**Hand-over after the visit to the rice growers' cooperative**

They want a crop-spraying multicopter with guards round its rotors, for small paddies beside houses and lanes where a tractor or a helicopter can't work. They and their sister cooperatives will take 15 a year.

What it has to do:
- Carry 10 litres (10 kg) of spray. Without liquid but with batteries it weighs 14 kg, so that two people can lift it over a bund.
- Treat a strip 3 m wide at 10 litres per hectare, at up to 20 km/h.
- Empty one tank on one set of batteries, with a fifth of the charge left.
- Ride ready to fly on a trailer bed of 2.1 x 1.75 m, under a cover 0.75 m high.
- Keep blades away from plants and sleeves: 40 N against a guard, anywhere, must not bring it to a blade.
- Land under control after any one motor or flight control circuit fails.
- Set down at 0.5 m/s with a full tank.
- Stand rain, spray mist and rinse water.

Given: they own lithium packs of 22.2 V, 12 Ah, 184 x 71 x 61 mm and 1.53 kg, and use them in pairs at 44.4 V. Hover with a full tank should draw 3.1 kW, which their charging set is sized for.

Packs are changed and the tank is filled, drained and rinsed in the field without tools. Repairs are done in a farm workshop with hex keys, a saw and a drill, so a broken guard should come as one spare part.

Cost: at most EUR 9,000 to build each, and EUR 8,000 for all tooling.

We are a small-batch machine builder with the usual metalworking, sheet and plastics shops, and outside suppliers for castings, mouldings, composites, printed parts, electronics and finishing.

---

### What the aircraft must carry

The parts add up to 16.0 kg before cables. I size for 26 kg with a full tank and leave the cables' weight to the margins.

- **Pull-up at 1.8 times the weight:** 26 x 9.81 x 1.8 / 4 = 115 N at each arm's end.
- **Landing on one skid at twice the weight:** 26 x 9.81 x 2 / 2 = 255 N at each of its two feet.
- **Spraying:** 20 km/h over a 3 m strip is 0.1 ha a minute, so 10 l/ha needs 1.0 l/min.

### Fitting enough rotor on the trailer

A 28 inch propeller needs a guard 770 mm across.

| Layout | Size, mm | Verdict |
|---|---|---|
| Six rotors in one plane | 2,310 x 2,104 | too large both ways |
| Eight in one plane | about 2,780 | too large |
| Four single rotors | 1,900 x 1,562 | fits, but one stopped motor brings it down |
| Four coaxial pairs | 1,900 x 1,562 | chosen |

The lower rotors work in the wash of the upper ones and cost some power. In return, each motor has a mate on the same arm. The arms form an X at 35° to the boom, 690 mm from centre to motor. That leaves 22 mm between the front and rear hoops.

Hover takes 1.1 N m per rotor at 2,750 rpm, and the pull-up 2.0 N m at 3,700 rpm. The motor gives 1.4 N m steadily and 2.4 N m at its peak, directly on the propeller. If one motor stops, its mate must lift double: 2,750 x √2 = 3,890 rpm and 2.2 N m. That leaves 8 % to its peak and 3 % to its 4,000 rpm, too little to count on before the cables are weighed, and is above its steady rating, so the pilot lands at once.

### Arms clamped at the root

The arm is a 31.75 x 0.9 mm tube of 7075. Leaving out the relief from the weights that hang on the arm, the moment beside its root clamp is 115 N x 0.555 m = 64 N m. The section modulus is 654 mm³, so the stress is 98 MPa.

Carbon tube would save about 60 g an arm, 0.25 kg in all. That doesn't close the mass gap. Aluminium costs less, and the farm workshop can saw and drill a replacement.

Two rings 58 mm apart, in one milled block, hold the root. The inner ring sees 64 / 0.058 = 1.1 kN, which is why this clamp is metal. It is screwed to a plate below and a deck above, by separate screws, so the deck comes off without freeing an arm.

### Guards that spring back

A bent aluminium hoop keeps every dent. I use solid 6 mm glass-fibre rod, bought straight and sprung into a ring of 382 mm radius. The tightest bend is 280 mm, beside the splice, where the strain is 3 / 280 = 1.1 %. Pultruded rod breaks at about 2 % in a short pull; what it bears for years, bent and wet, has to be asked of its maker.

Each guard has two hoops, one above and one below both rotors. They are joined at eight stations by posts that stand 23 mm outside the blade tips. Three spokes and a split collar on the arm hold the guard. Once three spoke screws, the collar's two bolts and the pinch bolts of the antenna rod between two guards are undone, it comes off as one spare part.

### Ten litres between the legs

A tank no wider than the body would need 10,000,000 / (276 x 266) = 136 mm of depth. A flat tank 306 x 376 x 90 mm reaches out between the legs and is 46 mm shallower, leaving the sump aside. Its sump drains the last of the mix, and its filler stands ahead of the body, so it is filled with the canopy shut.

The legs clamp to the arms and splay 24°, which puts the skids 839 mm apart. The feet sit 241 mm beyond the legs, so a one-skid landing bends the 19.05 x 0.9 mm skid with 255 x 0.241 = 62 N m. At a modulus of 222 mm³ that is 277 MPa, which 7075-T6, yielding at about 500 MPa, carries and a soft alloy wouldn't.

### One litre a minute, three metres wide

Four size 0067 tips pass 1.06 l/min at 3 bar. The outer nozzles sit 570 mm from the middle. Their 110° fans reach 1.5 m to each side from (1,500 - 570) / tan 55° = 650 mm above the crop. Nozzles slide along the boom, and the boom slides 40 mm down its rods to stops. The tips are then still 29 mm above the ground.

A three-way cock under the sump feeds the pump, shuts the tank or drains it. The liquid then passes filter, pump and flow meter, and a tee splits it into two 10 mm hoses.

### Two pilots on one battery

Both packs lie strapped on the deck under a latched canopy. Hover takes 3,100 / 44.4 = 70 A. The packs give 180 A steadily.

Two equal flight boards each have their own on-board sensors, supply and radio, and each can command all eight rotors. They share one satellite receiver and one compass. If either fails, the boards ignore it and hold the aircraft level on their own sensors while the pilot lands by hand; both cases have to be flown. A board weighted to 80 g on four dampers of 0.3 N/mm swings at √(1,200 / 0.08) / 2π = 19 Hz, well below the rotors' 35 to 46 Hz in hover.

Supply and signal leads run inside the arms to speed controllers near the tips. The three phase leads of each motor run outside.

### Where the tooling money goes

There are 24 different nylon parts. Moulds for them would use up EUR 8,000 many times over, so they are sintered. Their bores vary, so pinched rings get a slit of 2 to 2.4 mm and two-piece clamps stand open by 0.8 mm before tightening. Moulds are made only for the tank and the feet.

| Pieces | Material | Process |
|---|---|---|
| Arms, legs, braces, skids, spokes, posts, rods | 7075-T6 tube | sawn, drilled where needed, anodised |
| Boom | 7075-T6 tube | cut and chamfered on the tube machine |
| Deck, bottom plate, controller plates | 6061-T6 | laser-cut |
| Root clamps, controller clamps, motor mounts | 6061-T6 | milled |
| Motor seats, propeller discs, spoke sockets | 6061-T6 | turned |
| Pan, canopy, tees, saddles, cradles, pinch clamps | PA12 | sintered |
| Tank | HDPE | rotomoulded |
| Filler neck, outlet, bosses | HDPE | turned, spin-welded on |
| Filler cap | PP | turned |
| Equipment tray | 5052-H32, 0.91 mm | laser-cut, edges curled, bent |
| Feet | foam rubber | moulded |
| Power and flight boards | FR4 | etched, assembled |

The tray's edges are curled because hands reach past them to the cock and filter.

Motors, propellers, speed controllers, hoop rod, pump, cock, filter, nozzles, hoses, sensors, radios, latches, seals and fasteners are bought.

### Building and mending it

The power board goes into the pan, and the bottom plate over it. Finished arms slide in through O-rings and are clamped, and the deck closes over them. Openings in both plates reach every plug and fuse of the power board once the battery tray is off. The landing gear, complete with tank, tray and boom, is a second unit, and the airframe is set into its four saddles.

### Check against the brief

| Target | Verdict |
|---|---|
| 10 litres | met: about 10.6 litres brimful |
| 14 kg without liquid | **missed**: 16.0 kg before cables. Landing gear, tank, body and fittings must lose 2.0 kg plus the weight of the cables, the closed-up guards and a second main switch; how much each can give has to be worked out, with the strength sums redone |
| 3 m strip | to be tested: the fans reach it from 650 mm up, but rotor wash will shift the pattern |
| 10 l/ha at 20 km/h | flow met, 1.06 l/min; speed to be tested |
| One tank per battery set | to be tested: 9.4 min at a mean of 2.3 kW is 360 Wh, of 426 usable |
| Trailer and cover | met: 1,900 x 1,562 x 658 mm, of 2,100 x 1,750 x 750 |
| 40 N on a guard | to be tested: I estimate 50 N at the weakest place, a lower hoop between spokes |
| Blades kept from plants and sleeves | **missed**: both can reach in between hoops 225 mm and posts 292 mm apart; netting or closer rods are needed, and add weight |
| One motor or control circuit lost | **missed** at the main switch; the rest is to be tested once the aircraft is lighter: 2.2 of 2.4 N m and 3,890 of 4,000 rpm, or 2.2 x 24 / 26 = 2.0 N m at the brief's weight; two flight boards, but one satellite receiver and one compass. One main switch feeds all rotors, and a broken stop-button lead opens it: it needs a second switch in parallel, with a stop contact and lead of its own, which isn't in the model yet |
| Landing at 0.5 m/s | to be tested, after legs, arms and nylon joints are worked out like the skid |
| Rain, mist, rinse water | to be tested: gasket, O-rings and grommets |
| Customer's packs, 44.4 V | met in size and voltage; the packs need the aircraft's plugs |
| 3.1 kW in hover | **probably missed**: 8 x 1.1 x 288 = 2.5 kW at the shafts leaves no margin at 82 % efficiency, and the weight of the cables comes on top; at 24 kg it would be 3.1 x (24 / 26)^1.5 = 2.75 kW |
| Field work without tools | met: latches, straps, plugs, cap and cock |
| Farm-workshop repair | partly met: a guard or an arm is changed with hex keys and small spanners, but a single tube also needs epoxy, as most are bonded into fittings; nylon fittings are spares; spanners of 5.5 and 7 mm and the epoxy go out with each aircraft, if the growers, still to be asked, agree |
| EUR 9,000 and EUR 8,000 | not costed, which has to be done before release; stock tube, sintered fittings and only two moulded shapes serve it |

The weak spots are the mass, the single main switch and the guards. The guards are meant to fend off a brush, not a collision. Some of their natural frequencies probably lie near the rotors' hover speed, so these have to be worked out, posts or spokes stiffened to suit, and the guards flight-tested before the first delivery.

Since the guards can't stop a collision, the flight boards are to bring the aircraft to a stop inside a boundary surveyed round each paddy, clear of walls and lanes, and the manual is to bar people from it during flight; the model shows neither yet. The stop from 20 km/h with a full tank has to be flown. If the satellite receiver fails, this stop is lost too, and only the pilot keeps the aircraft inside the boundary while landing.

The model below doesn't have the lighter parts yet. Beyond one aircraft for these tests, I hold its release until the weight, the guards' openings, the main switch and the cost are settled, the table's tests are passed, and the stop at the boundary and the landing without compass or receiver have been flown.

design.py (build123d, millimetres) builds the pieces and their assembly, and ends with product, the parts list, where each made piece names the folder of its shop programs. Its other words: bodies: what moves as one, the first standing still; joins: how the copies of a body hold; joints: a tree, each at 0 in the pose drawn; holds_by: the pair that keeps a setting, or hand, or load; cables: drawn only; order: each copy with the way it comes from, and how far; show: about six seconds of the product at work; carries: the load of its use; yearly: how many are made in a year; spec: the ratings, loads, sizes and flows of such a product; drives: what moves each axis; tools: tool points with their payload; balances: it walks, flies, swims or balances. Part 1 of 4:

FILE: design.py
"""Crop-spraying multicopter: four coaxial rotor pairs in hoop guards, a 10 litre tank and a four-nozzle boom."""

import math
from functools import cache

from build123d import *


# The boom and the filler lie at the nose (+y), the stop button at the tail (-y).
SIDES = (1, -1)
CUT = Mode.SUBTRACT
BASED = (Align.CENTER, Align.CENTER, Align.MIN)

# Fits and holes
BOND = 0.3  # play on the diameter of a bonded seat in sintered nylon
GRIP = 0.05  # play of a clamp before it is tightened, and of a spigot
LEAD = 0.5  # lead-in chamfer
SLIT = 2.4  # a pinched nylon ring takes up the play of its sintered bore, grips, and closes solid before its ears are overstrained
CLEAR = {3: 3.4, 4: 4.5, 6: 6.6}
WASHER = {3: (3.2, 7, 0.5), 4: (4.3, 9, 0.8)}  # ISO 7089: bore, outside, thickness
CLINCH_HOLE = 4.2
NUT_FLATS = {3: 5.5, 4: 7}
INSERT_LENGTH = {3: 4, 4: 6}

ARM_D, ARM_WALL = 31.75, 0.9
LEG_D, LEG_WALL = 25.4, 0.9
BRACE_D, BRACE_WALL = 19.05, 0.9
SPOKE_D, SPOKE_WALL = 9.525, 0.7
BOOM_D, BOOM_WALL = 7.938, 0.7
ROD_D, ROD_WALL = 6.35, 0.7
HOOP_D = 6  # glass-fibre rod, solid so that its ends don't split in the ferrule

# Arms; stations along an arm count from the centre of the aircraft
ARM_ANGLE, ARM_REACH, ARM_Z = 35, 690, 532
ARM_HEADINGS = (ARM_ANGLE, 180 - ARM_ANGLE, 180 + ARM_ANGLE, 360 - ARM_ANGLE)
ARM_NAMES = ("front right", "front left", "rear left", "rear right")
ARM_ROOT, ROOT_AT, ROOT_SPAN = 62, 101, 58  # the arm's end; middle of its root clamp, and the distance of that clamp's rings
ROOT_RING, ROOT_W, ROOT_H, ROOT_PITCH, ROOT_THREAD, ROOT_WEB = 10, 20, 21, 30, 8, (2.5, 17)  # widths and heights from the arm's axis
ROOT_PINCH, ROOT_EAR, ROOT_SLIT, ROOT_CORNER = 24.5, (29.5, 10), 1.2, 5
CLAMP_W, CLAMP_L, CLAMP_H, CLAMP_PITCH = 46, 8, 18, 39
CLAMP_GAP = 0.1  # each half of a two-piece clamp ends this short of the middle: the halves grip, then seat on each other
NYLON_GAP = 0.4  # the same for sintered halves, whose bores have more play to take up
DOWEL_D, DOWEL_L, DOWEL_SEAT, DOWEL_HOLE = 3, 6, 2.98, 3.1  # two locate each root clamp on the bottom plate
LOCK_HOLE = 3.1  # a screw in the inner ring clocks the arm and keeps it in
ESC_AT, ESC_PITCH, ESC_PLATE, ESC_BODY, ESC_WINDOW = 537, 84, 1.21, (66.5, 38.5, 18.7), (50, 24)
PLUG_AT, PLUG_D, PLUG_L, PLUG_NOSE = (14, 8), 12, 14, (10, 6)  # passes the arm's bare hole
GROMMET_HOLE, GROMMET_D, GROMMET_LIP = 14, 18, 1.2
ESC_LEADS = ((3.5, 2, 2.4), (3.5, 2, -2.4), (2.5, -3, 0))  # plus, minus and signal: diameter and place in the grommet

# Motor mount; heights count from the arm's axis
BARREL_D, BARREL_BORE, BARREL_TOP, BARREL_FOOT = 50, 47, 33, -55
HEAD_D, HEAD_FLAT, HEAD_TOP, HEAD_FOOT = 54, 26, 20, -22
RIB_BORE, RIB_H = 32, 12  # inner rib that takes the spoke sockets
SLEEVE_D, SLEEVE_L, SLEEVE_BORE, SLEEVE_BOLT = 37, 40, 31.85, 46
SEAT_FLANGE, SEAT_SPIGOT, SEAT_POCKET, SEAT_SCREW = 3, 9, 38, 4.5
SEAT_SCREW_ANGLES = (45, 135, 225, 315)
SOCKET_D, SOCKET_L, SOCKET_BORE, SOCKET_FLOOR, SOCKET_SCREW = 16, 22, 9.6, 4, 15
SOCKET_COLLAR = (20, 2)
STUD_D, STUD_L, STUD_PITCH, STUD_NECK, STUD_RELIEF = 8, 10, 1, 6.6, 2

# Motor: 87 mm outrunner, 36 slots and 42 magnets; base 4 x M4 on 30, propeller face 4 x M3 on 20
MOTOR_D, MOTOR_H, MOTOR_SLOTS, MOTOR_MAGNETS = 87, 27, 36, 42
MOTOR_PCD, MOTOR_PILOT, MOTOR_BASE_D, MOTOR_BASE_H = 30, 16, 40, 8
SHAFT_D, BEARING_D, BEARING_W, BEARING_AT = 10, 19, 5, (1, 13)  # two 6800
STATOR_BORE, STATOR_D, BELL_HUB = 62, 80.6, 8
PROP_PCD, PROP_HUB, PROP_HUB_H = 20, (40, 34), 10
DISC_D, DISC_H, DISC_PILOT, DISC_BORE, COUNTERSINK = 33, 3, 2, 4, 6.8
# Blade of a 28 x 9.2 inch propeller: radius, chord, thickness, twist
BLADE = ((12, 33, 9.6, 0), (26, 32, 9.2, 0), (45, 32, 7.5, 8), (75, 48, 6.5, 19), (110, 62, 5.2, 19), (150, 64, 4.4, 14), (190, 59, 3.8, 11),
         (230, 52, 3.4, 9), (270, 43, 2.9, 8), (305, 35, 2.4, 7), (335, 24, 1.9, 6), (355, 10, 1.2, 6))
UPPER_POSE, LOWER_POSE = -30, 20

# Guards
HOOP_R, HOOP_TOP, HOOP_FOOT, HOOP_GAP = 382, 98, -127, 1
FERRULE_D, FERRULE_WALL, FERRULE_L, FERRULE_AT = 9.525, 1.6, 70, 202.5  # splices a hoop on the side that no knock reaches
FERRULE_BLEND = 280  # the rod bends to this radius beside the straight ferrule
POSTS, SPOKE_ANGLES, SPOKE_Z = 8, (0, 90, -90), -12
TEE_D, TEE_L, TEE_REACH, TEE_FLOOR = 10, 14, 18, 5
SPOKE_TEE_D, SPOKE_TEE_H, SPOKE_TEE_REACH = 13.5, 22, 22
COLLAR_D, COLLAR_L, COLLAR_REACH, COLLAR_FLOOR, COLLAR_PITCH, COLLAR_EAR = 36, 19, 32, 18, 45, 5
COLLAR_BOLT = -8  # from the post along the arm, so that a driver passes beside the hoops
LINK_OFFSET, LINK_DROP, LINK_RING, LINK_EYE = 11, 11, 14, 16
GROUND_PLATE, THIN_SHEET = 108, 0.91
BRACKET_H, BRACKET_PAD, ANTENNA_PITCH, ANTENNA_D, ANTENNA_H = 8, 3, 26, 68, 14
COMPASS_AT, COMPASS_SIZE = (-32, 20), (20, 26, 8)  # under the left ground plate, far from the main leads

# Body
BODY_W, BODY_L, BODY_FOOT, BODY_TOP, SHOULDER_Z, RIDGE_W = 276, 266, 490, 658, 624, 130
SHELL, RIM_Z, RIM_W, LIP_H, LIP_LEAN, LIP_PLAY = 1.5, 553, 3.1, 8, 3.5, 0.3
RIM_GASKET, RIM_GAP = 3, 2  # foam, free and squeezed
ARM_HOLE, ARM_BOSS, ARM_BOSS_AT = 33, 40, 147
ARM_SEAL, ARM_SEAL_AT, ARM_GROOVE = (31.5, 2.5), 151, (35.7, 3.4)  # O-ring as bore and cord, its groove as diameter and width
LATCH_W, LATCH_PITCH, LATCH_PIVOT, LATCH_FOOT, LATCH_SWING = 16, 28, (-20, 6), 1.5, 60  # heights from the rim
KEEPER_TOP, KEEPER_OUT = 12, 4
BREATHER_X, BREATHER_HOLE, BREATHER_D = 112, 20, 29
PLATE, DECK_PLATE = 1.52, 1.9
BOTTOM_PLATE, PLATE_CORNER, DECK, INLET_NOTCH = (256, 224), 142, (256, 246), (96, 46)
WELL_D, WELL_SLOT = 112, (64, 144)  # in both plates, over every plug, terminal and fuse of the power board
PAN_POST = (68, 100)  # under the deck's cable slots, where a driver reaches
BUTTON_AT, BUTTON_D, BUTTON_WALL, LAMP_AT = (36, 507), 12, 3, (0, 508)
COAX_AT, COAX_HOLE, HARNESS_AT, HARNESS_HOLE, HARNESS_PITCH = (36, 522), 8, (60, 530), 14, 5

# Electrics under the canopy
BOARD_HOLE = 3.2
POWER_BOARD, POWER_CORNER, POWER_HOLES, POWER_Z = (112, 150, 2), 4, (49, 68), 499
OUTLET_AT, OUTLET_SIDE, OUTLET_PINS, OUTLET_HOLE, OUTLET_SIZE = 44, 5.5, 7.2, 4.5, (16, 8.2, 22)  # XT60
TERMINAL_AT, TERMINAL_SIZE, TERMINAL_PINS, TERMINAL_HOLE = (-12, 12), (13, 13, 12), 2.54, 1.5  # press-fit block M6, 5 x 5 pins
TERMINAL_PIN, TERMINAL_THREAD = 1.13, 10  # the pins are square: their corners cut 0.1 into the plated hole
LUG_RING, LUG_T, LUG_BARREL, LUG_REACH, LUG_TURN, MAIN_LEAD = 12, 1.5, 8.6, (11, 23), 4, 6.4  # M6 lug on 8 AWG silicone
HOOD, HOOD_BACK, HOOD_FOOT, BARRIER = (38, 42, 24), 9.5, (26, 2), 3
FEED_AT, PUMP_FEED_X = (10, 38), -44
FLIGHT_BOARD, FLIGHT_CORNER, FLIGHT_HOLES, FLIGHT_Y, PORT_ROWS = (110, 44, 1.6), 2, (40, 14), 102, (16.2, 6.6, -3.6, -15.1)
COVER_H, COVER_WALL, COVER_POST, WEIGHT = 10, 1.2, 6.5, (100, 40, 1.21)
DAMPER_D, DAMPER_H, DAMPER_STUD, DAMPER_SOCKET, CABLE_SLOT = 10, 10, 6, 4, (68, 14, 42)
SWITCH_X, SWITCH_Z, SWITCH_SIZE, SWITCH_BOLT = 111, 511, (26, 80, 12), (102, 24)
UNIT_Y, UNIT_PITCH, RECEIVER_SIZE, RADIO_SIZE = 92, 50, (88, 32, 15), (70, 32, 13)
WHIP_AT, WHIP_D, WHIP_H, WHIP_THREAD, WHIP_FOOT = (96, -112), 9, 80, 6, (9, 10)
MONITOR_X, MONITOR_SIZE = -110, (60, 24, 10)
PACK, PACK_PLAY, PACK_FLOOR, PACK_RISE, PACK_LUG, PACK_OUTLET = (184, 71, 61), 1.5, 3, 4.5, (84, 78), (20, 40, 9)
STRAP_X, STRAP_W, STRAP_T = 45, 20, 1.2
INLET_AT, INLET_SIZE, INLET_PITCH, INLET_PINS = (115, 29), (15, 29, 12), 39, 14  # QS8
CARRIER_X, CARRIER_H, CARRIER_BOLT = (97, 125), 6, (101.5, 54)
TIE_W, TIE_T, LEG_TIES, ROD_TIE_Y = 2.5, 1, (435, 330), 125
COAX_BESIDE, HARNESS_BESIDE = 6.4, 14.9

# Landing gear
LEG_AT, LEG_SPLAY, LEG_TOP, LEG_FOOT = 238, 24, 24, 13
UPPER_BRACE_Z, LOWER_BRACE_Z, BRACE_END = 382, 253, 20
SKID_L, FOOT_Y, FOOT_D, FOOT_L, FOOT_EDGE, FOOT_COLLAR = 776, 378, 56, 44, 8, (34, 12)
SADDLE_D, SADDLE_L, SADDLE_REACH, SADDLE_PITCH, SADDLE_EAR, CAP_EAR = 39, 38, 64, 52, 9, 8
SADDLE_EAR_W, LIMITER_D = 16, 6  # a metal sleeve in the ears takes the bolt's load
LEG_RING, BRACE_RING, RING_L, BRACE_TEE_REACH, SKID_TEE_REACH = 32, 25, 38, 46, 50
SKID_RING_L, GUSSET, GUSSET_H = 56, 4, 34
EAR_OUT, EAR_W, EAR_T, EAR_NUT = 5, 13, 6.5, 3.5  # pinch ear: bolt beyond the ring, width, cheek, nut pocket
BRACE_EAR_Z, SKID_EAR_Z = -6, 41

# Tank
TANK_W, TANK_L, TANK_FOOT, TANK_H, TANK_WALL = 306, 376, 396, 90, 3
TANK_CORNER, TANK_TOP_EDGE, TANK_FOOT_EDGE, TANK_BLEND = 30, 10, 20, 8
NOSE_W, NOSE_END, FILLER_Y = 116, 242, 188
SUMP_TOP, SUMP_FOOT, SUMP_H = (148, 240), (56, 120), 48
FILLER_HOLE, FILLER_THROAT, FILLER_BORE, FILLER_FLANGE, FILLER_H = 50, 44, 60, 80, 32
FILLER_THREAD, FILLER_PITCH, FILLER_THREAD_L = 72, 3, 14
FILLER_RELIEF, FILLER_SEAT, WELD_FLANGE = 67.5, (64, 2), 3
CAP_D, CAP_H, CAP_ROOF, CAP_VENT, CAP_RELIEF = 86, 26, 4, 5, 6
FLUTES, FLUTE_D, FLUTE_DEPTH, FLUTE_H = 12, 9.525, 2.5, 17
GASKET, GASKET_BORE, GASKET_SQUEEZE = 2, 56, 0.3
DRAIN_HOLE, DRAIN_FLANGE, DRAIN_L = 14, 24, 26
BOSS_AT, BOSS_D, BOSS_H, BOSS_HOLE = (88, 108), 16, 10, (5, 8)
CRADLE_W, CRADLE_SHELF = 11, 4.5

# Tray and spray line
TRAY_W, TRAY_TAIL, TRAY_NOSE, TRAY_FLANGE, TRAY_BEND = 270, -165, 128, 12, 1.2
CURL_BEND, CURL_W = 1, 264  # the tray's rolled edges spare the hand at cock and filter: inner radius, and length at nose and tail
TRAY_CLAMP_X, TRAY_CLAMP_W, TRAY_CLAMP_REACH, TRAY_CLAMP_T, TRAY_CLAMP_SLIT = 60, 12, 18.5, 9, 2
HOSE_D, HOSE_BORE, HOSE_Z, PORT_D, PORT_DEPTH, COLLET_BITE = 10, 6.5, 278, 17, 12, 0.09
PUMP_AT, PUMP_AXIS, PUMP_PORTS, PUMP_REACH, PUMP_FEET, PUMP_PAD = (-66, -70), 26, 13, 40, (30, 60), 2
FILTER_AT, FILTER_REACH, METER_Y, METER_L = (0, 50), 24, 24, 56
COCK_REACH, COCK_D, COCK_PLUG, COCK_LEVER, HOSE_BEND = 28, 26, 16, 34, 28
DRAIN_X, DRAIN_END, DRAIN_WAY = -115, 170, 14
CAMERA_AT, RANGER_AT, JUNCTION_AT, SENSOR_PITCH, SENSOR_HOLE = (75, -85), (85, -15), (70, 70), 30, 20
CAMERA_SIZE, RANGER_SIZE, JUNCTION_SIZE = (42, 36, 30), (44, 26, 20), (54, 40, 20)
TEE_Y, TEE_STEM, FITTING_REACH = 168, 42, 24
BOOM_L, BOOM_Z, HANGER_X, HANGER_PITCH, HANGER_TILT, HANGER_L = 1530, 136, 148, 36, 15, 190
BOOM_EDGE = 0.3  # chamfer on the boom's bare ends
HANGER_OFFSET, HANGER_SOCKET, BOOM_OFFSET = 15, 20, 9
BOOM_RING, ROD_RING, BLOCK_H, HOLDER_L = 15, 11, 26, 30
BOOM_SETTING, STOP_L = 40, 8  # a collar at the end of each rod catches the boom while the tips are still 29 above the ground
NOZZLE_X, NOZZLE_OFFSET, NOZZLE_D, HOLDER_H, FITTING_H = (250, 570), 16, 17, 20, 22
NOZZLE_KEY = (3, 1.5, 6)  # keeps the fan across the flight path
SEAL_BORE, SEAL_CORD, SEAL_GLAND = 10, 1.5, (13.8, 1.15)  # O-ring in a recess of the nozzle, which the fitting seats on


def sin(angle):
    return math.sin(math.radians(angle))


def cos(angle):
    return math.cos(math.radians(angle))


def tan(angle):
    return math.tan(math.radians(angle))


def corners(x, y):
    return [(sx * x, sy * y) for sy in SIDES for sx in SIDES]


def circle_of(diameter, angles):
    return [(diameter / 2 * cos(a), diameter / 2 * sin(a)) for a in angles]


def beside_arms(stations, side):
    return [(r * cos(a) - s * side * sin(a), r * sin(a) + s * side * cos(a)) for a in ARM_HEADINGS for r in stations for s in SIDES]


# Sizes that follow from those above
ARM_END = ARM_REACH - HEAD_FLAT
INNER_POST = ARM_REACH - HOOP_R
FERRULE_TURN = math.degrees(math.asin((FERRULE_L / 2 + 1) / (HOOP_R - FERRULE_BLEND)))
FERRULE_R = (HOOP_R - FERRULE_BLEND) * cos(FERRULE_TURN) + FERRULE_BLEND
SPOKE_START = HEAD_FLAT + SOCKET_FLOOR
SPOKE_L = HOOP_R - TEE_FLOOR - SPOKE_START
POST_L = HOOP_TOP - HOOP_FOOT - 2 * TEE_FLOOR
UPPER_POST_L = HOOP_TOP - TEE_FLOOR - COLLAR_FLOOR
LOWER_POST_L = -HOOP_FOOT - TEE_FLOOR - COLLAR_FLOOR
LINK_X, LINK_Z = INNER_POST * cos(ARM_ANGLE) - LINK_OFFSET, ARM_Z + HOOP_TOP - LINK_DROP
LINK_L = round(2 * INNER_POST * sin(ARM_ANGLE) + LINK_EYE + 8)
LEG_X, LEG_Y = LEG_AT * cos(ARM_ANGLE), LEG_AT * sin(ARM_ANGLE)
SKID_Z = FOOT_D / 2
LEG_SPAN = (ARM_Z - SKID_Z) / cos(LEG_SPLAY)
LEG_L = LEG_SPAN - LEG_TOP - LEG_FOOT
ROOT_CLAMPS = (ROOT_AT - ROOT_SPAN / 2, ROOT_AT + ROOT_SPAN / 2)
PLATE_Z, DECK_Z = ARM_Z - ROOT_H - PLATE, ARM_Z + ROOT_H
DECK_TOP = DECK_Z + DECK_PLATE
PAN_H, PAN_FLOOR, CANOPY_Z = RIM_Z - BODY_FOOT, BODY_FOOT + SHELL, RIM_Z + RIM_GAP
POWER_TOP, INLET_Z = POWER_Z + POWER_BOARD[2], DECK_TOP + CARRIER_H
COCK_Z = TANK_FOOT - SUMP_H - DRAIN_L + PORT_DEPTH - COCK_REACH
NOZZLE_SHANK = HOLDER_H + BOND
PACK_Z = DECK_TOP + PACK_RISE + PACK_FLOOR
TRAY_Z = LOWER_BRACE_Z - BRACE_RING / 2
TRAY_BOLT_Y = LEG_Y - TRAY_CLAMP_REACH
CURL_OUT = CURL_BEND + THIN_SHEET
TRAY_FLAT = TRAY_NOSE - TRAY_TAIL - 2 * CURL_OUT
BOOM_DROP = (LOWER_BRACE_Z - BOOM_Z + (HANGER_OFFSET + BOOM_OFFSET) * sin(HANGER_TILT)) / cos(HANGER_TILT)
BOOM_Y = LEG_Y + (HANGER_OFFSET + BOOM_OFFSET) * cos(HANGER_TILT) + BOOM_DROP * sin(HANGER_TILT)
NOZZLE_Y, NOZZLE_Z = BOOM_Y + NOZZLE_OFFSET, BOOM_Z - HOLDER_H / 2
FITTING_Z = NOZZLE_Z + NOZZLE_SHANK + FITTING_H
MOTOR_HOLES = circle_of(MOTOR_PCD, (0, 90, 180, 270))
PROP_HOLES = circle_of(PROP_PCD, (45, 135, 225, 315))
FLUTE_SPOTS = circle_of(CAP_D + FLUTE_D - 2 * FLUTE_DEPTH, range(0, 360, 360 // FLUTES))
ROOT_BOLTS = beside_arms(ROOT_CLAMPS, ROOT_PITCH / 2)
ROOT_DOWELS = [(r * cos(a), r * sin(a)) for a in ARM_HEADINGS for r in ROOT_CLAMPS]
ROOT_LOCKS = ROOT_DOWELS[::2]
ROOT_PINCHES = [(sx * (r * cos(ARM_ANGLE) - ROOT_PINCH * sin(ARM_ANGLE)), sy * (r * sin(ARM_ANGLE) + ROOT_PINCH * cos(ARM_ANGLE)))
                for sx, sy in corners(1, 1) for r in ROOT_CLAMPS]
BOARD_POSTS = corners(*POWER_HOLES) + [(TERMINAL_AT[0], s * HOOD_FOOT[0]) for s in SIDES]
SWITCH_BOLTS = [(SWITCH_BOLT[0], s * SWITCH_BOLT[1]) for s in SIDES]
CARRIER_BOLTS = [(CARRIER_BOLT[0], s * CARRIER_BOLT[1]) for s in SIDES]
WHIPS = [(s * WHIP_AT[0], s * WHIP_AT[1]) for s in SIDES]
DECK_UNIT_BOLTS = corners(UNIT_PITCH / 2, FLIGHT_Y) + [(MONITOR_X, s * UNIT_PITCH / 2) for s in SIDES]
RECEIVER_BOLTS = [(s * UNIT_PITCH / 2, UNIT_Y) for s in SIDES]
NOSE_GROMMETS = [(s * COAX_AT[0], COAX_AT[1]) for s in SIDES] + [(-HARNESS_AT[0], HARNESS_AT[1])]
OUTLET_SPOTS = beside_arms([OUTLET_AT + s * OUTLET_PINS / 2 for s in SIDES], OUTLET_SIDE)
DAMPER_SPOTS = [(x, y - s * FLIGHT_Y) for s in SIDES for x, y in corners(*FLIGHT_HOLES)]
INLET_BOLTS = [(INLET_AT[0], s * INLET_AT[1] + t * INLET_PITCH / 2) for s in SIDES for t in SIDES]
PUMP_BOLTS = [(PUMP_AT[0] + x, PUMP_AT[1] + y) for x, y in corners(PUMP_FEET[1] / 2, PUMP_FEET[0] / 2)]
METER_AT = (PUMP_AT[0] - PUMP_PORTS, METER_Y)
SENSOR_BOLTS = [(x + s * SENSOR_PITCH / 2, y) for x, y in (CAMERA_AT, RANGER_AT, JUNCTION_AT, METER_AT, FILTER_AT) for s in SIDES]


def leg_x(z):
    """Where a leg's axis passes the height z."""
    return LEG_X + (ARM_Z - z) * tan(LEG_SPLAY)


def brace_length(z):
    return 2 * (leg_x(z) - BRACE_END)


# ---------------------------------------------------------------- features, added to the piece that is being built
def rod(d, start, end, mode=Mode.ADD):
    way = Vector(end) - Vector(start)
    with Locations(Plane(start, z_dir=way)):
        Cylinder(d / 2, way.length, align=BASED, mode=mode)


def bore(d, mouth, end, through=False):
    """A hole with a lead-in at its mouth, and at its far end too if it goes through."""
    rod(d, mouth, end, CUT)
    for a, b in ((mouth, end), (end, mouth))[:1 + through]:
        with Locations(Plane(a, z_dir=Vector(b) - Vector(a))):
            Cone(d / 2 + LEAD, d / 2, LEAD, align=BASED, mode=CUT)


def block(x, y, z, mode=Mode.ADD, at=Location()):
    with Locations(at * Pos(sum(x) / 2, sum(y) / 2, sum(z) / 2)):
        Box(abs(x[1] - x[0]), abs(y[1] - y[0]), abs(z[1] - z[0]), mode=mode)


def holes(d, spots, z0, z1):
    with Locations(*[(x, y, min(z0, z1)) for x, y in spots]):
        Cylinder(d / 2, abs(z1 - z0), align=BASED, mode=CUT)


def turned(profile, mode=Mode.ADD):
    """Revolves (radius, height) points about z."""
    with BuildSketch(Plane.XZ) as section:
        Polygon(*profile, align=None)
    revolve(section.sketch, Axis.Z, mode=mode)


def slab(length, width, radius, z0, z1, at=(0, 0), mode=Mode.ADD):
    with BuildSketch(Plane.XY.offset(z0)) as plan:
        with Locations(at):
            RectangleRounded(length, width, radius)
    extrude(plan.sketch, z1 - z0, mode=mode)


def hexagon(flats, plane, depth, mode=Mode.ADD):
    with BuildSketch(plane) as plan:
        RegularPolygon(flats / 2, 6, major_radius=False)
    extrude(plan.sketch, depth, mode=mode)


def pinch_ear(at, ring, slit):
    """Ear for an M4 bolt with its washer and a captive nut, on the +x side of a ring about z; the slit runs between two heights."""
    x = ring / 2 + EAR_OUT
    head, nut = at * Pos(x, EAR_T, 0), at * Pos(x, -EAR_T - EAR_NUT, 0)
    block((ring / 2 - 3, x), (-EAR_T - EAR_NUT, EAR_T), (-EAR_W / 2, EAR_W / 2), at=at)
    rod(EAR_W, head.position, nut.position)
    rod(CLEAR[4], head.position, nut.position, CUT)
    hexagon(NUT_FLATS[4] + BOND, Plane(nut * Rot(-90, 0, 0)), EAR_NUT, CUT)
    block((0, x + EAR_W), (-SLIT / 2, SLIT / 2), slit, CUT, at)


def push_in_port(mouth, way, length):
    """Barrel of a push-in fitting for 10 mm hose; way points into it."""
    rod(PORT_D, mouth, Vector(mouth) + Vector(way) * length)


def port_bore(mouth, way, length):
    rod(HOSE_D, mouth, Vector(mouth) + Vector(way) * PORT_DEPTH, CUT)
    rod(HOSE_BORE, mouth, Vector(mouth) + Vector(way) * length, CUT)


def tube(d, wall, length):
    with BuildPart() as piece:
        with BuildSketch():
            Circle(d / 2)
            Circle(d / 2 - wall, mode=CUT)
        extrude(amount=length)
    return piece.part


# ---------------------------------------------------------------- arms and motor mounts
def make_arm():
    with BuildPart() as arm:
        with BuildSketch(Plane.YZ.offset(ARM_ROOT)):
            Circle(ARM_D / 2)
            Circle(ARM_D / 2 - ARM_WALL, mode=CUT)
        extrude(amount=ARM_END - ARM_ROOT)
        rod(GROMMET_HOLE, (ESC_AT, -ARM_D, 0), (ESC_AT, ARM_D, 0), CUT)
        holes(CLEAR[3], [(ARM_REACH - SLEEVE_BOLT, 0)], -ARM_D, ARM_D)
        holes(LOCK_HOLE, [(ROOT_CLAMPS[0], 0)], 0, ARM_D)
    return arm.part


def root_plan():
    """Two rings with their ears toward +y, and the web that joins them."""
    with BuildSketch() as plan:
        with Locations((0, -ROOT_W)):
            Rectangle(ROOT_SPAN + ROOT_RING, ROOT_W + ROOT_EAR[0], align=(Align.CENTER, Align.MIN))
        with Locations((0, ROOT_WEB[0] - ROOT_W)):
            RectangleRounded(ROOT_SPAN - ROOT_RING, 4 * ROOT_W, ROOT_CORNER, align=(Align.CENTER, Align.MIN), mode=CUT)
    return plan.sketch


def make_root_clamp():
    """Screwed solid to both plates."""
    plan, end, rings = root_plan(), (ROOT_SPAN + ROOT_RING) / 2, [s * ROOT_SPAN / 2 for s in SIDES]
    with BuildPart() as clamp:
        extrude(plan, ROOT_H, both=True)
        bore(ARM_D + GRIP, (end, 0, 0), (-end, 0, 0), through=True)
        for s in SIDES:
            block((-end, end), (ROOT_W, ROOT_EAR[0]), (s * ROOT_EAR[1], s * ROOT_H), CUT)
            block((ROOT_RING - end, end - ROOT_RING), (-ROOT_W, 0), (s * ROOT_WEB[1], s * ROOT_H), CUT)
            holes(3, corners(ROOT_SPAN / 2, ROOT_PITCH / 2), s * ROOT_H, s * (ROOT_H - ROOT_THREAD))
            holes(2.5, corners(ROOT_SPAN / 2, ROOT_PITCH / 2), s * ROOT_H, s * (ROOT_H - ROOT_THREAD - 2))
        block((-end, end), (0, ROOT_EAR[0]), (-ROOT_SLIT / 2, ROOT_SLIT / 2), CUT)
        holes(CLEAR[4], [(x, ROOT_PINCH) for x in rings], 0, ROOT_H)
        holes(4, [(x, ROOT_PINCH) for x in rings], -ROOT_H, 0)
        holes(3, [(x, 0) for x in rings], 0, ROOT_H)
        holes(DOWEL_SEAT, [(x, 0) for x in rings], -ROOT_H, 0)
    return clamp.part


def clamp_profile():
    with BuildSketch() as profile:
        with Locations((0, (CLAMP_H + CLAMP_GAP) / 2)):
            Rectangle(CLAMP_W, CLAMP_H - CLAMP_GAP)
        Circle(ARM_D / 2, mode=CUT)
    return profile.sketch


def make_clamp_half():
    profile = Plane.YZ * clamp_profile()
    with BuildPart() as half:
        extrude(profile, CLAMP_L / 2, both=True)
        holes(CLEAR[3], [(0, s * CLAMP_PITCH / 2) for s in SIDES], 0, CLAMP_H)
    return half.part


def mount_head():
    """Plan of the mount's head: round, with flats for the three spoke sockets and the sleeve."""
    with BuildSketch() as head:
        Circle(HEAD_D / 2)
        Rectangle(HEAD_D / 2, SLEEVE_D + 2, align=(Align.MAX, Align.CENTER))
        Rectangle(2 * HEAD_FLAT, 2 * HEAD_FLAT, mode=Mode.INTERSECT)
        fillet([v for v in head.vertices() if -HEAD_FLAT + 1 < v.X < -HEAD_FLAT / 2], 9)
    return head.sketch


def make_motor_mount():
    head = mount_head()
    with BuildPart() as mount:
        rod(BARREL_D, (0, 0, BARREL_FOOT), (0, 0, BARREL_TOP))
        extrude(Pos(0, 0, HEAD_FOOT) * head, HEAD_TOP - HEAD_FOOT)
        rod(SLEEVE_D, (-HEAD_FLAT, 0, 0), (-HEAD_FLAT - SLEEVE_L, 0, 0))
        bore(SLEEVE_BORE, (-HEAD_FLAT - SLEEVE_L, 0, 0), (-HEAD_FLAT, 0, 0))
        bore(BARREL_BORE, (0, 0, BARREL_TOP), (0, 0, SPOKE_Z + RIB_H / 2))
        bore(BARREL_BORE, (0, 0, BARREL_FOOT), (0, 0, SPOKE_Z - RIB_H / 2))
        holes(RIB_BORE, [(0, 0)], BARREL_FOOT, BARREL_TOP)
        holes(CLEAR[3], [(-SLEEVE_BOLT, 0)], -SLEEVE_D, SLEEVE_D)
        for x, y in circle_of(HEAD_D, SPOKE_ANGLES):
            rod(STUD_D, (0, 0, SPOKE_Z), (x, y, SPOKE_Z), CUT)
        for z in (BARREL_TOP - SEAT_SCREW, BARREL_FOOT + SEAT_SCREW):
            for x, y in circle_of(HEAD_D, SEAT_SCREW_ANGLES):
                rod(CLEAR[3], (0, 0, z), (x, y, z), CUT)
    return mount.part


def make_motor_seat():
    """The motor stands on z = 0; the spigot points down into the barrel."""
    spigot, foot = (BARREL_BORE - GRIP) / 2, -SEAT_FLANGE - SEAT_SPIGOT
    with BuildPart() as seat:
        turned([(MOTOR_PILOT / 2, 0), (BARREL_D / 2, 0), (BARREL_D / 2, -SEAT_FLANGE), (spigot, -SEAT_FLANGE), (spigot, foot + LEAD),
                (spigot - LEAD, foot), (SEAT_POCKET / 2, foot), (SEAT_POCKET / 2, -SEAT_FLANGE), (MOTOR_PILOT / 2, -SEAT_FLANGE)])
        holes(CLEAR[4], MOTOR_HOLES, -SEAT_FLANGE, 0)
        for x, y in circle_of(BARREL_D, SEAT_SCREW_ANGLES):
            rod(3, (0, 0, -SEAT_FLANGE - SEAT_SCREW), (x, y, -SEAT_FLANGE - SEAT_SCREW), CUT)
    return seat.part


def make_propeller_disc():
    pilot = SHAFT_D / 2 - GRIP
    with BuildPart() as disc:
        turned([(DISC_BORE / 2, -DISC_PILOT), (pilot - LEAD, -DISC_PILOT), (pilot, LEAD - DISC_PILOT), (pilot, 0), (DISC_D / 2, 0),
                (DISC_D / 2, DISC_H - LEAD), (DISC_D / 2 - LEAD, DISC_H), (DISC_BORE / 2, DISC_H)])
        with Locations(*[(x, y, DISC_H) for x, y in PROP_HOLES]):
            CounterSinkHole(CLEAR[3] / 2, COUNTERSINK / 2, counter_sink_angle=90)
    return disc.part


def make_spoke_socket():
    """M8 x 1 stud below z = 0; the cross screw comes from +x and is tapped into the far wall."""
    collar, rim = SOCKET_COLLAR[0] / 2, SOCKET_COLLAR[1]
    with BuildPart() as socket:
        turned([(0, -STUD_L), (STUD_NECK / 2, -STUD_L), (STUD_D / 2, (STUD_D - STUD_NECK) / 2 - STUD_L), (STUD_D / 2, -STUD_RELIEF),
                (STUD_NECK / 2, -STUD_RELIEF), (STUD_NECK / 2, 0), (collar, 0), (collar, rim), (SOCKET_D / 2, rim + collar - SOCKET_D / 2),
                (SOCKET_D / 2, SOCKET_L - LEAD), (SOCKET_D / 2 - LEAD, SOCKET_L), (0, SOCKET_L)])
        bore(SOCKET_BORE, (0, 0, SOCKET_L), (0, 0, SOCKET_FLOOR))
        rod(CLEAR[3], (0, 0, SOCKET_SCREW), (SOCKET_D, 0, SOCKET_SCREW), CUT)
        rod(3, (0, 0, SOCKET_SCREW), (-SOCKET_D, 0, SOCKET_SCREW), CUT)
    return socket.part


def make_grommet():
    """As it lies in the arm's curved wall; it is slit, and closes round the three leads once their plug has been drawn through."""
    with BuildPart() as grommet:
        with BuildSketch(Plane.YZ):
            Circle(ARM_D / 2 + GROMMET_LIP)
            Circle(ARM_D / 2 - ARM_WALL - GROMMET_LIP, mode=CUT)
        extrude(amount=GROMMET_D, both=True)
        rod(GROMMET_D, (0, 0, 0), (0, ARM_D, 0), Mode.INTERSECT)
        add(Pos(-ESC_AT, 0, 0) * make_arm(), mode=CUT)
        for d, x, z in ESC_LEADS:
            rod(d, (x, 0, z), (x, ARM_D, z), CUT)
    return grommet.part


def make_arm_bush():
    """Keeps the leads off the edge of the arm's root, and leads it through seal and clamp."""
    r = ARM_D / 2 - ARM_WALL + GRIP / 2
    with BuildPart() as bush:
        turned([(r - 1.5, -1.5), (ARM_D / 2 - 1, -1.5), (ARM_D / 2, 0), (r, 0), (r, 6), (r - LEAD, 7), (r - 1.5, 7)])
    return bush.part


def make_controller_plate():
    with BuildPart() as plate:
        slab(ESC_PITCH + CLAMP_L + 2, CLAMP_W, 3, 0, ESC_PLATE)
        slab(*ESC_WINDOW, 6, 0, ESC_PLATE, mode=CUT)
        holes(CLEAR[3], corners(ESC_PITCH / 2, CLAMP_PITCH / 2), 0, ESC_PLATE)
    return plate.part


def make_speed_controller():
    length, width, height = ESC_BODY
    with BuildPart() as esc:
        slab(length, width, 4, 0, height)
        for k in range(-3, 4):
            block((-length / 2, length / 2), (4.4 * k - 1.2, 4.4 * k + 1.2), (height - 3, height), CUT)
        rod(PLUG_NOSE[0], (PLUG_AT[0], width / 2, PLUG_AT[1]), (PLUG_AT[0], width / 2 - PLUG_NOSE[1], PLUG_AT[1]), CUT)
    return esc.part


def make_controller_plug():
    """Its shoulder lies on z = 0."""
    r, nose = PLUG_D / 2, (PLUG_NOSE[0] + GRIP) / 2
    with BuildPart() as plug:
        turned([(0, -PLUG_NOSE[1]), (nose - LEAD, -PLUG_NOSE[1]), (nose, LEAD - PLUG_NOSE[1]), (nose, 0), (r, 0), (r, PLUG_L - LEAD), (r - LEAD, PLUG_L), (0, PLUG_L)])
    return plug.part


# ---------------------------------------------------------------- motor and propeller
def make_motor_base():
    top = BEARING_AT[1] + BEARING_W
    with BuildPart() as base:
        turned([(7, -1.5), ((MOTOR_PILOT - GRIP) / 2, -1.5), ((MOTOR_PILOT - GRIP) / 2, 0), (MOTOR_BASE_D / 2, 0), (MOTOR_BASE_D / 2, MOTOR_BASE_H),
                (12, MOTOR_BASE_H), (12, top), (BEARING_D / 2, top), (BEARING_D / 2, BEARING_AT[1]), (8.5, BEARING_AT[1]),
                (8.5, BEARING_AT[0] + BEARING_W), (BEARING_D / 2, BEARING_AT[0] + BEARING_W), (BEARING_D / 2, BEARING_AT[0]), (7, BEARING_AT[0])])
        turned([(STATOR_BORE / 2 - 2, 6), (STATOR_BORE / 2, 6), (STATOR_BORE / 2, 16), (STATOR_BORE / 2 - 2, 16)])
        for angle in SEAT_SCREW_ANGLES:
            block((11, STATOR_BORE / 2 - 1), (-2, 2), (6, 12), at=Rot(0, 0, angle))
        holes(4, MOTOR_HOLES, 0, MOTOR_BASE_H)
    return base.part


def make_motor_stator():
    with BuildPart() as stator:
        with BuildSketch(Plane.XY.offset(8)):
            Circle(STATOR_D / 2)
            Circle(STATOR_BORE / 2, mode=CUT)
        extrude(amount=8)
        with PolarLocations(STATOR_D / 2 - 4, MOTOR_SLOTS):
            with Locations((0, 0, 12)):
                Box(6, 4.4, 13)
    return stator.part


def make_motor_bearing():
    with BuildPart() as bearing:
        turned([(SHAFT_D / 2, 0), (BEARING_D / 2, 0), (BEARING_D / 2, BEARING_W), (SHAFT_D / 2, BEARING_W)])
    return bearing.part


def make_motor_bell():
    shaft, rim, hub = (SHAFT_D - GRIP) / 2, MOTOR_D / 2, MOTOR_H - BELL_HUB
    low, high = BEARING_AT[0] - GRIP, BEARING_AT[1] + BEARING_W + GRIP
    with BuildPart() as bell:
        turned([(0, -1), (6.3, -1), (6.3, low), (shaft, low), (shaft, high), (6.3, high), (6.3, hub), (15, hub), (15, MOTOR_H),
                (shaft, MOTOR_H), (shaft, MOTOR_H + 3), (shaft - LEAD, MOTOR_H + 3.5), (0, MOTOR_H + 3.5)])
        turned([(rim - 1.5, 6), (rim, 6), (rim, 20.5), (rim - 1, 21.5), (rim - 3, 21.5), (rim - 3, 19.3), (rim - 1.5, 19.3)])
        with BuildSketch(Plane.XZ, mode=Mode.PRIVATE) as spoke:
            Polygon((14, 22.5), (rim - 2, 19.5), (rim - 2, 21.3), (14, 26), align=None)
        for angle in range(0, 360, 90):
            extrude(Rot(0, 0, angle) * spoke.sketch, 3.5, both=True)
        with PolarLocations(rim - 1.9, MOTOR_MAGNETS):
            with Locations((0, 0, 12)):
                Box(1.6, 4.6, 9)
        holes(3, PROP_HOLES, hub, MOTOR_H)
    return bell.part


def blade_section(radius, chord, thickness, twist):
    """Aerofoil with its leading edge at +y; the root is nearly square, and runs into the hub."""
    slim = min(twist, 6) / 6
    points = []
    for k in range(12):
        u, rise = [math.copysign(abs(round(w, 9)) ** (0.5 + slim / 2), w) for w in (cos(30 * k), sin(30 * k))]
        v = thickness / 2 * rise * (1 + 0.35 * slim * u) + 0.03 * slim * chord * (0.5 - u * u)
        points.append((radius, chord / 2 * u * cos(twist) - v * sin(twist), PROP_HUB_H / 2 + chord / 2 * u * sin(twist) + v * cos(twist)))
    return Wire([Edge.make_spline([Vector(p) for p in half], parameters=list(range(7))) for half in (points[:7], points[6:] + points[:1])])


@cache
def make_propeller_ccw():
    blade = Solid.make_loft([blade_section(*row) for row in BLADE])
    with BuildPart() as propeller:
        slab(*PROP_HUB, 6, 0, PROP_HUB_H)
        fillet(propeller.edges().filter_by(Axis.Z, reverse=True), 1.5)
        with PolarLocations(0, 2):
            add(blade)
        holes(SHAFT_D, [(0, 0)], 0, PROP_HUB_H)
        holes(BOARD_HOLE, PROP_HOLES, 0, PROP_HUB_H)
    return propeller.part


def mirrored(piece):
    with BuildPart() as other:
        mirror(piece, Plane.XZ)
    return other.part


def make_propeller_cw():
    return mirrored(make_propeller_ccw())


# ---------------------------------------------------------------- guards and antennas
def make_hoop():
    """A straight rod sprung into a ring; its ends meet inside the ferrule."""
    with BuildPart() as hoop:
        with BuildLine() as run:
            ring = CenterArc((0, 0), HOOP_R, FERRULE_TURN, 360 - 2 * FERRULE_TURN)
            for s, end in zip(SIDES, (0, 1)):
                straight = Line((FERRULE_R, s * HOOP_GAP / 2), (FERRULE_R, s * (FERRULE_L / 2 + 1)))
                TangentArc(straight @ 1, ring @ end, tangent=straight % 1)
        with BuildSketch(Plane((FERRULE_R, HOOP_GAP / 2, 0), z_dir=(0, 1, 0))):
            Circle(HOOP_D / 2)
        sweep(path=run.wire())
    return hoop.part


def make_hoop_ferrule():
    return tube(FERRULE_D, FERRULE_WALL, FERRULE_L)


def make_post():
    return tube(ROD_D, ROD_WALL, POST_L)


def make_upper_post():
    return tube(ROD_D, ROD_WALL, UPPER_POST_L)


def make_lower_post():
    return tube(ROD_D, ROD_WALL, LOWER_POST_L)


def make_link_rod():
    return tube(SPOKE_D, SPOKE_WALL, LINK_L)


def make_spoke():
    with BuildPart() as spoke:
        add(tube(SPOKE_D, SPOKE_WALL, SPOKE_L))
        rod(BOARD_HOLE, (-SPOKE_D, 0, SOCKET_SCREW - SOCKET_FLOOR), (SPOKE_D, 0, SOCKET_SCREW - SOCKET_FLOOR), CUT)
    return spoke.part


def link_eye(hand):
    """On a link tee: z along the antenna's rod, x toward the body, y up."""
    return Rot(0, 0, -hand * ARM_ANGLE) * Pos(LINK_OFFSET, 0, -LINK_DROP) * Rot(90, 0, 0)


def hoop_tee(link):
    """The hoop runs along y and the post comes from below; with link, an eye pinches the antenna's rod."""
    eye = link_eye(1)
    ends = [(eye * Pos(0, 0, s * LINK_EYE / 2)).position for s in SIDES]
    with BuildPart() as tee:
        rod(TEE_D + 0.4, (0, -TEE_L / 2, 0), (0, TEE_L / 2, 0))
        rod(TEE_D, (0, 0, 0), (0, 0, -TEE_REACH))
        if link:
            rod(LINK_RING, *ends)
            block((-LINK_OFFSET, 0), (-5.5, 5.5), (-4.5, 4.5), at=eye)
            pinch_ear(eye, LINK_RING, (-LINK_EYE, LINK_EYE))
            bore(SPOKE_D + GRIP, *ends, through=True)
        bore(HOOP_D + BOND + GRIP, (0, -TEE_L / 2, 0), (0, TEE_L / 2, 0), through=True)
        bore(ROD_D + BOND, (0, 0, -TEE_REACH), (0, 0, -TEE_FLOOR))
    return tee.part


def make_hoop_tee():
    return hoop_tee(link=False)


def make_right_link_tee():
    return hoop_tee(link=True)


def make_left_link_tee():
    return mirrored(hoop_tee(link=True))


def make_spoke_tee():
    with BuildPart() as tee:
        rod(SPOKE_TEE_D + 0.5, (0, 0, -SPOKE_TEE_H / 2), (0, 0, SPOKE_TEE_H / 2))
        chamfer(tee.edges().filter_by(GeomType.CIRCLE), 1.8)
        rod(SPOKE_TEE_D, (0, 0, 0), (-SPOKE_TEE_REACH, 0, 0))
        bore(ROD_D + BOND, (0, 0, -SPOKE_TEE_H / 2), (0, 0, SPOKE_TEE_H / 2), through=True)
        bore(SPOKE_D + BOND, (-SPOKE_TEE_REACH, 0, 0), (-TEE_FLOOR, 0, 0))
    return tee.part


def make_post_collar():
    """Two of these are bolted round the arm, each with one inner post. With them and the three spoke screws undone,
    the cage is sprung off its spoke sockets by hand (under 20 N) and drawn over the motors as one spare part."""
    with BuildPart() as collar:
        rod(COLLAR_D, ((COLLAR_BOLT - COLLAR_L) / 2, 0, 0), ((COLLAR_BOLT + COLLAR_L) / 2, 0, 0))
        rod(TEE_D, (0, 0, 0), (0, 0, COLLAR_REACH))
        slab(TEE_D, COLLAR_PITCH + TEE_D, 4, 0, NYLON_GAP + COLLAR_EAR, (COLLAR_BOLT, 0))
        split(bisect_by=Plane.XY.offset(NYLON_GAP), keep=Keep.TOP)
        rod(ARM_D, (-COLLAR_L, 0, 0), (COLLAR_L, 0, 0), CUT)
        bore(ROD_D + BOND, (0, 0, COLLAR_REACH), (0, 0, COLLAR_FLOOR))
        holes(CLEAR[3], [(COLLAR_BOLT, s * COLLAR_PITCH / 2) for s in SIDES], 0, NYLON_GAP + COLLAR_EAR)
    return collar.part


def make_antenna_bracket():
    seat = SPOKE_D + BOND
    with BuildPart() as bracket:
        rod(LINK_RING, (0, -20, 0), (0, 20, 0))
        slab(ANTENNA_PITCH + 10, 30, 4, BRACKET_H - BRACKET_PAD, BRACKET_H)
        rod(seat, (0, -20, 0), (0, 20, 0), CUT)
        block((-seat / 2, seat / 2), (-20, 20), (-LINK_RING, 0), CUT)
        block((-LINK_RING, LINK_RING), (-20, 20), (-LINK_RING, -3), CUT)
        holes(CLEAR[3], [(s * ANTENNA_PITCH / 2, 0) for s in SIDES], 0, BRACKET_H)
    return bracket.part


def make_ground_plate():
    with BuildPart() as plate:
        slab(GROUND_PLATE, GROUND_PLATE, 20, 0, THIN_SHEET)
        holes(CLEAR[3], [(s * ANTENNA_PITCH / 2, 0) for s in SIDES], 0, THIN_SHEET)
    return plate.part


def make_antenna():
    with BuildPart() as antenna:
        Cylinder(ANTENNA_D / 2, ANTENNA_H, align=BASED)
        fillet(antenna.edges().sort_by(Axis.Z)[-1], 4)
        holes(3, [(s * ANTENNA_PITCH / 2, 0) for s in SIDES], 0, 7)
    return antenna.part


# ---------------------------------------------------------------- body
def well():
    with BuildSketch() as opening:
        Circle(WELL_D / 2)
        RectangleRounded(*WELL_SLOT, 10)
        fillet([v for v in opening.vertices() if abs(math.hypot(v.X, v.Y) - WELL_D / 2) < 0.01 and abs(v.Y) > 1], 8)
    return opening.sketch


def make_bottom_plate():
    """Its corners are cut off to pass the pan's arm bosses."""
    opening = well()
    with BuildPart() as plate:
        with BuildSketch() as plan:
            Rectangle(*BOTTOM_PLATE)
            for s in SIDES:
                Rectangle(2 * PLATE_CORNER, 2 * BODY_W, rotation=s * ARM_ANGLE, mode=Mode.INTERSECT)
            with Locations(*[(s * BOTTOM_PLATE[0] / 2, 0) for s in SIDES]):
                Rectangle(BOTTOM_PLATE[0] - 2 * INLET_NOTCH[0], 2 * INLET_NOTCH[1], mode=CUT)
            fillet(plan.vertices(), 8)
            add(opening, mode=CUT)
        extrude(amount=PLATE)
        holes(CLEAR[3], ROOT_BOLTS + corners(*PAN_POST) + RECEIVER_BOLTS, 0, PLATE)
        holes(DOWEL_HOLE, ROOT_DOWELS, 0, PLATE)
    return plate.part


def make_deck():
    """A key reaches the arms' lock and pinch screws through it, and it comes off without freeing an arm."""
    opening = well()
    with BuildPart() as deck:
        with BuildSketch() as plan:
            Rectangle(*DECK)
            with Locations((DECK[0] / 2, 0)):
                Rectangle(DECK[0] - 2 * INLET_NOTCH[0], 2 * INLET_NOTCH[1], mode=CUT)
            fillet([v for v in plan.vertices() if abs(v.Y) < DECK[1] / 4], 3)
            fillet([v for v in plan.vertices() if abs(v.Y) > DECK[1] / 4], 24)
            add(opening, mode=CUT)
            with Locations(*corners(CABLE_SLOT[0], DECK[1] / 2)):
                RectangleRounded(CABLE_SLOT[1], 2 * CABLE_SLOT[2], 5, mode=CUT)
        extrude(amount=DECK_PLATE)
        holes(CLEAR[3], ROOT_BOLTS + DECK_UNIT_BOLTS, 0, DECK_PLATE)
        holes(CLINCH_HOLE, DAMPER_SPOTS + corners(*PACK_LUG) + CARRIER_BOLTS, 0, DECK_PLATE)
        holes(CLEAR[6], ROOT_LOCKS + WHIPS, 0, DECK_PLATE)
        holes(CLEAR[4], ROOT_PINCHES, 0, DECK_PLATE)
    return deck.part


def body_outline(inset):
    with BuildSketch() as outline:
        RectangleRounded(BODY_W - 2 * inset, BODY_L - 2 * inset, max(3 - inset, 1))
    return outline.sketch


def frustum(low, high):
    """The body's outline from one (inset, height) to another."""
    return Solid.make_loft([Pos(0, 0, z) * body_outline(inset).wire() for inset, z in (low, high)], ruled=True)


# On the tail and the nose wall, at the rim: y up, z out of the wall
LATCHES = [Rot(0, 0, a) * Pos(0, -BODY_L / 2, RIM_Z) * Rot(90, 0, 0) for a in (0, 180)]
LATCH_BOLTS = [latch * Pos(s * LATCH_PITCH / 2, LATCH_PIVOT[0], 0) for latch in LATCHES for s in SIDES]

def make_belly_pan():
    """Origin on its underside. A closed tub: the arms pass O-rings, and its rim carries the gasket and a sloping lip that centres the canopy."""
    lip, wall, arm_z, groove = RIM_W + LIP_PLAY, BODY_L / 2, ARM_Z - BODY_FOOT, ARM_GROOVE[1] / 2
    knee, top = PAN_H + RIM_GASKET, PAN_H + LIP_H
    outside, foot, lean = frustum((0, 0), (0, PAN_H)), frustum((lip, PAN_H), (lip, knee)), frustum((lip, knee), (lip + LIP_LEAN, top))
    room = [(SHELL, SHELL), (SHELL, PAN_H - 5), (lip + SHELL, PAN_H - SHELL), (lip + SHELL, knee - 1), (lip + SHELL + LIP_LEAN, top - 1), (lip + SHELL + LIP_LEAN, top)]
    hollows = [frustum(a, b) for a, b in zip(room, room[1:])]

    def on_arm(angle, *stations):
        return [(r * cos(angle), r * sin(angle), arm_z) for r in stations]

    with BuildPart() as bosses:
        for angle in ARM_HEADINGS:
            rod(ARM_BOSS, *on_arm(angle, ARM_BOSS_AT, BODY_W))
        block((LEAD - BODY_W / 2, BODY_W / 2 - LEAD), (-wall, wall), (0, PAN_H), Mode.INTERSECT)
    with BuildPart() as pan:
        add([outside, foot, lean])
        add(hollows, mode=CUT)
        add(bosses.part)
        for angle in ARM_HEADINGS:
            bore(ARM_HOLE, *on_arm(angle, ARM_BOSS_AT, BODY_W))
            rod(ARM_GROOVE[0], *on_arm(angle, ARM_SEAL_AT - groove, ARM_SEAL_AT + groove), CUT)
        # Bosses and posts with heat-set inserts in blind holes
        for bolt in LATCH_BOLTS:
            face, within, floor, back = [(Pos(0, 0, -BODY_FOOT) * bolt * Pos(0, 0, -depth)).position for depth in (0, 1, 6, 7.5)]
            rod(9, within, back)
            rod(4, face, floor, CUT)
        for spots, seat in ((corners(*PAN_POST), PLATE_Z - BODY_FOOT), (BOARD_POSTS, POWER_Z - BODY_FOOT)):
            for x, y in spots:
                rod(8, (x, y, SHELL), (x, y, seat))
            holes(4, spots, seat - 6.5, seat)
        holes(BREATHER_HOLE, [(s * BREATHER_X, 0) for s in SIDES], 0, SHELL)
        block((BUTTON_AT[0] - BUTTON_D, BUTTON_AT[0] + BUTTON_D), (SHELL / 2 - wall, BUTTON_WALL - wall), (SHELL, BUTTON_AT[1] + BUTTON_D - BODY_FOOT))
        for d, side, (x, z) in ((BUTTON_D + BOND, -1, BUTTON_AT), (5 + BOND, -1, LAMP_AT), (HARNESS_HOLE, 1, HARNESS_AT),
                                *[(COAX_HOLE, 1, at) for at in NOSE_GROMMETS]):
            rod(d, (x, side * wall, z - BODY_FOOT), (x, side * (wall - 4), z - BODY_FOOT), CUT)
    return pan.part


def make_rim_gasket():
    outside, inside = body_outline(0), body_outline(RIM_W + LIP_PLAY)
    with BuildPart() as gasket:
        with BuildSketch():
            add(outside)
            add(inside, mode=CUT)
        extrude(amount=RIM_GASKET)
    return gasket.part


def o_ring(bore_d, cord):
    with BuildPart() as seal:
        Torus((bore_d + cord) / 2, cord / 2)
    return seal.part


def make_breather():
    """Passes air for the barometers and keeps water out."""
    with BuildPart() as patch:
        Cylinder(BREATHER_D / 2, 0.4, align=BASED)
    return patch.part


def make_canopy():
    """Origin on its rim: upright walls under a roof of three facets, with a ledge for the latch on each end wall."""
    shoulder, top, ledge = SHOULDER_Z - CANOPY_Z, BODY_TOP - CANOPY_Z, KEEPER_TOP - RIM_GAP
    rim, mouth = frustum((1, 0), (1, 5)), [frustum((RIM_W, 0), (RIM_W, 2.5)), frustum((RIM_W, 2.5), (SHELL, 5))]
    with BuildPart() as canopy:
        for inset, mode in ((0, Mode.ADD), (SHELL, CUT)):
            with BuildSketch(Plane.XZ) as gable:
                Polygon((BODY_W / 2, -10), (BODY_W / 2, shoulder), (RIDGE_W / 2, top), (-RIDGE_W / 2, top), (-BODY_W / 2, shoulder), (-BODY_W / 2, -10), align=None)
                if inset:
                    offset(amount=-inset, kind=Kind.INTERSECTION)
            shell = extrude(amount=BODY_L / 2 - inset, both=True, mode=Mode.PRIVATE)
            add(shell.fillet(3 - inset, [e for e in shell.edges() if e.center().Z > 0]), mode=mode)
        split(bisect_by=Plane.XY, keep=Keep.TOP)
        add(rim)
        add(mouth, mode=CUT)
        with BuildSketch(Plane.YZ):
            for s in SIDES:
                Polygon(*[(s * (BODY_L / 2 + out), z) for out, z in ((-1, 0), (0, 0), (KEEPER_OUT, ledge - 4), (KEEPER_OUT, ledge), (-1, ledge))][::s], align=None)
        extrude(amount=LATCH_W / 2 + 2, both=True)
    return canopy.part


def make_latch_base():
    """On the wall z = 0, with the pan's rim at y = 0."""
    y, z = LATCH_PIVOT
    with BuildPart() as base:
        slab(LATCH_PITCH + 8, 20, 3, 0, LATCH_FOOT, (0, y))
        for s in SIDES:
            block((s * (LATCH_W / 2 + 0.1), s * (LATCH_W / 2 + 1.6)), (y - 4, y + 4), (0, z + 3))
        rod(3, (-LATCH_W / 2 - 1, y, z), (LATCH_W / 2 + 1, y, z))
        holes(CLEAR[3], [(s * LATCH_PITCH / 2, y) for s in SIDES], 0, LATCH_FOOT)
    return base.part


def make_latch_lever():
    """Shut, with its hook on the canopy's ledge; a finger lifts the tip, and the heel stops it on the base."""
    y, z = LATCH_PIVOT
    back, heel = KEEPER_OUT + 0.3, (z - LATCH_FOOT) / sin(LATCH_SWING)
    with BuildPart() as lever:
        with BuildSketch(Plane.YZ):
            Polygon((y - heel, z), (y - 2, z - 2.8), (y + 4, z - 2.8), (y + 6, back), (KEEPER_TOP, back), (KEEPER_TOP, 0.5), (KEEPER_TOP + 2.5, 0.5),
                    (KEEPER_TOP + 4, z - 1), (KEEPER_TOP + 14, z + 3), (KEEPER_TOP + 13, z + 5), (KEEPER_TOP + 2, z + 1.5), (y + 6, z + 1.5),
                    (y + 2, z + 2.8), (y - 2, z + 2.8), align=None)
            with Locations(LATCH_PIVOT):
                Circle(1.5 + GRIP, mode=CUT)
        extrude(amount=LATCH_W / 2, both=True)
    return lever.part


def make_battery_tray():
    """A raised floor that the straps pass under, with a fence at each corner."""
    x, y, floor = PACK[0] / 2 + PACK_PLAY, PACK[1] + PACK_PLAY, PACK_RISE + PACK_FLOOR
    with BuildPart() as tray:
        block((-x, x), (-PACK[1], PACK[1]), (PACK_RISE, floor))
        for sx, sy in corners(1, 1):
            slab(56, 46, 6, PACK_RISE, floor, (sx * 43, sy * 36), CUT)
            block((sx * x, sx * (x + 2)), (sy * 30, sy * (y + 2)), (0, floor + 14))
            block((sx * 60, sx * x), (sy * y, sy * (y + 2)), (0, floor + 14))
            block((sx * 60, sx * x), (sy * (y - 4), sy * y), (0, floor))
            block((sx * (PACK_LUG[0] - 6), sx * (PACK_LUG[0] + 6)), (sy * y, sy * (PACK_LUG[1] + 5)), (0, 3))
        block((-6, 6), (-PACK[1], PACK[1]), (0, PACK_RISE))
        for s in SIDES:
            block((-34, 34), (s * (PACK[1] - 5), s * PACK[1]), (0, PACK_RISE))
            block((s * 72, s * 88), (-8, 8), (0, PACK_RISE))
        holes(CLEAR[3], corners(*PACK_LUG), 0, 3)
    return tray.part


def make_power_board():
    with BuildPart() as board:
        slab(*POWER_BOARD[:2], POWER_CORNER, 0, POWER_BOARD[2])
        holes(BOARD_HOLE, BOARD_POSTS, 0, POWER_BOARD[2])
        holes(OUTLET_HOLE, OUTLET_SPOTS, 0, POWER_BOARD[2])
        with Locations(*[(TERMINAL_AT[0], s * TERMINAL_AT[1], POWER_BOARD[2]) for s in SIDES]):
            with GridLocations(TERMINAL_PINS, TERMINAL_PINS, 5, 5):
                Hole(TERMINAL_HOLE / 2)
    return board.part


def make_power_outlet():
    with BuildPart() as outlet:
        slab(*OUTLET_SIZE[:2], 1.5, 0, OUTLET_SIZE[2])
        for s in SIDES:
            rod(OUTLET_HOLE - 0.3, (s * OUTLET_PINS / 2, 0, -3), (s * OUTLET_PINS / 2, 0, 0))
    return outlet.part
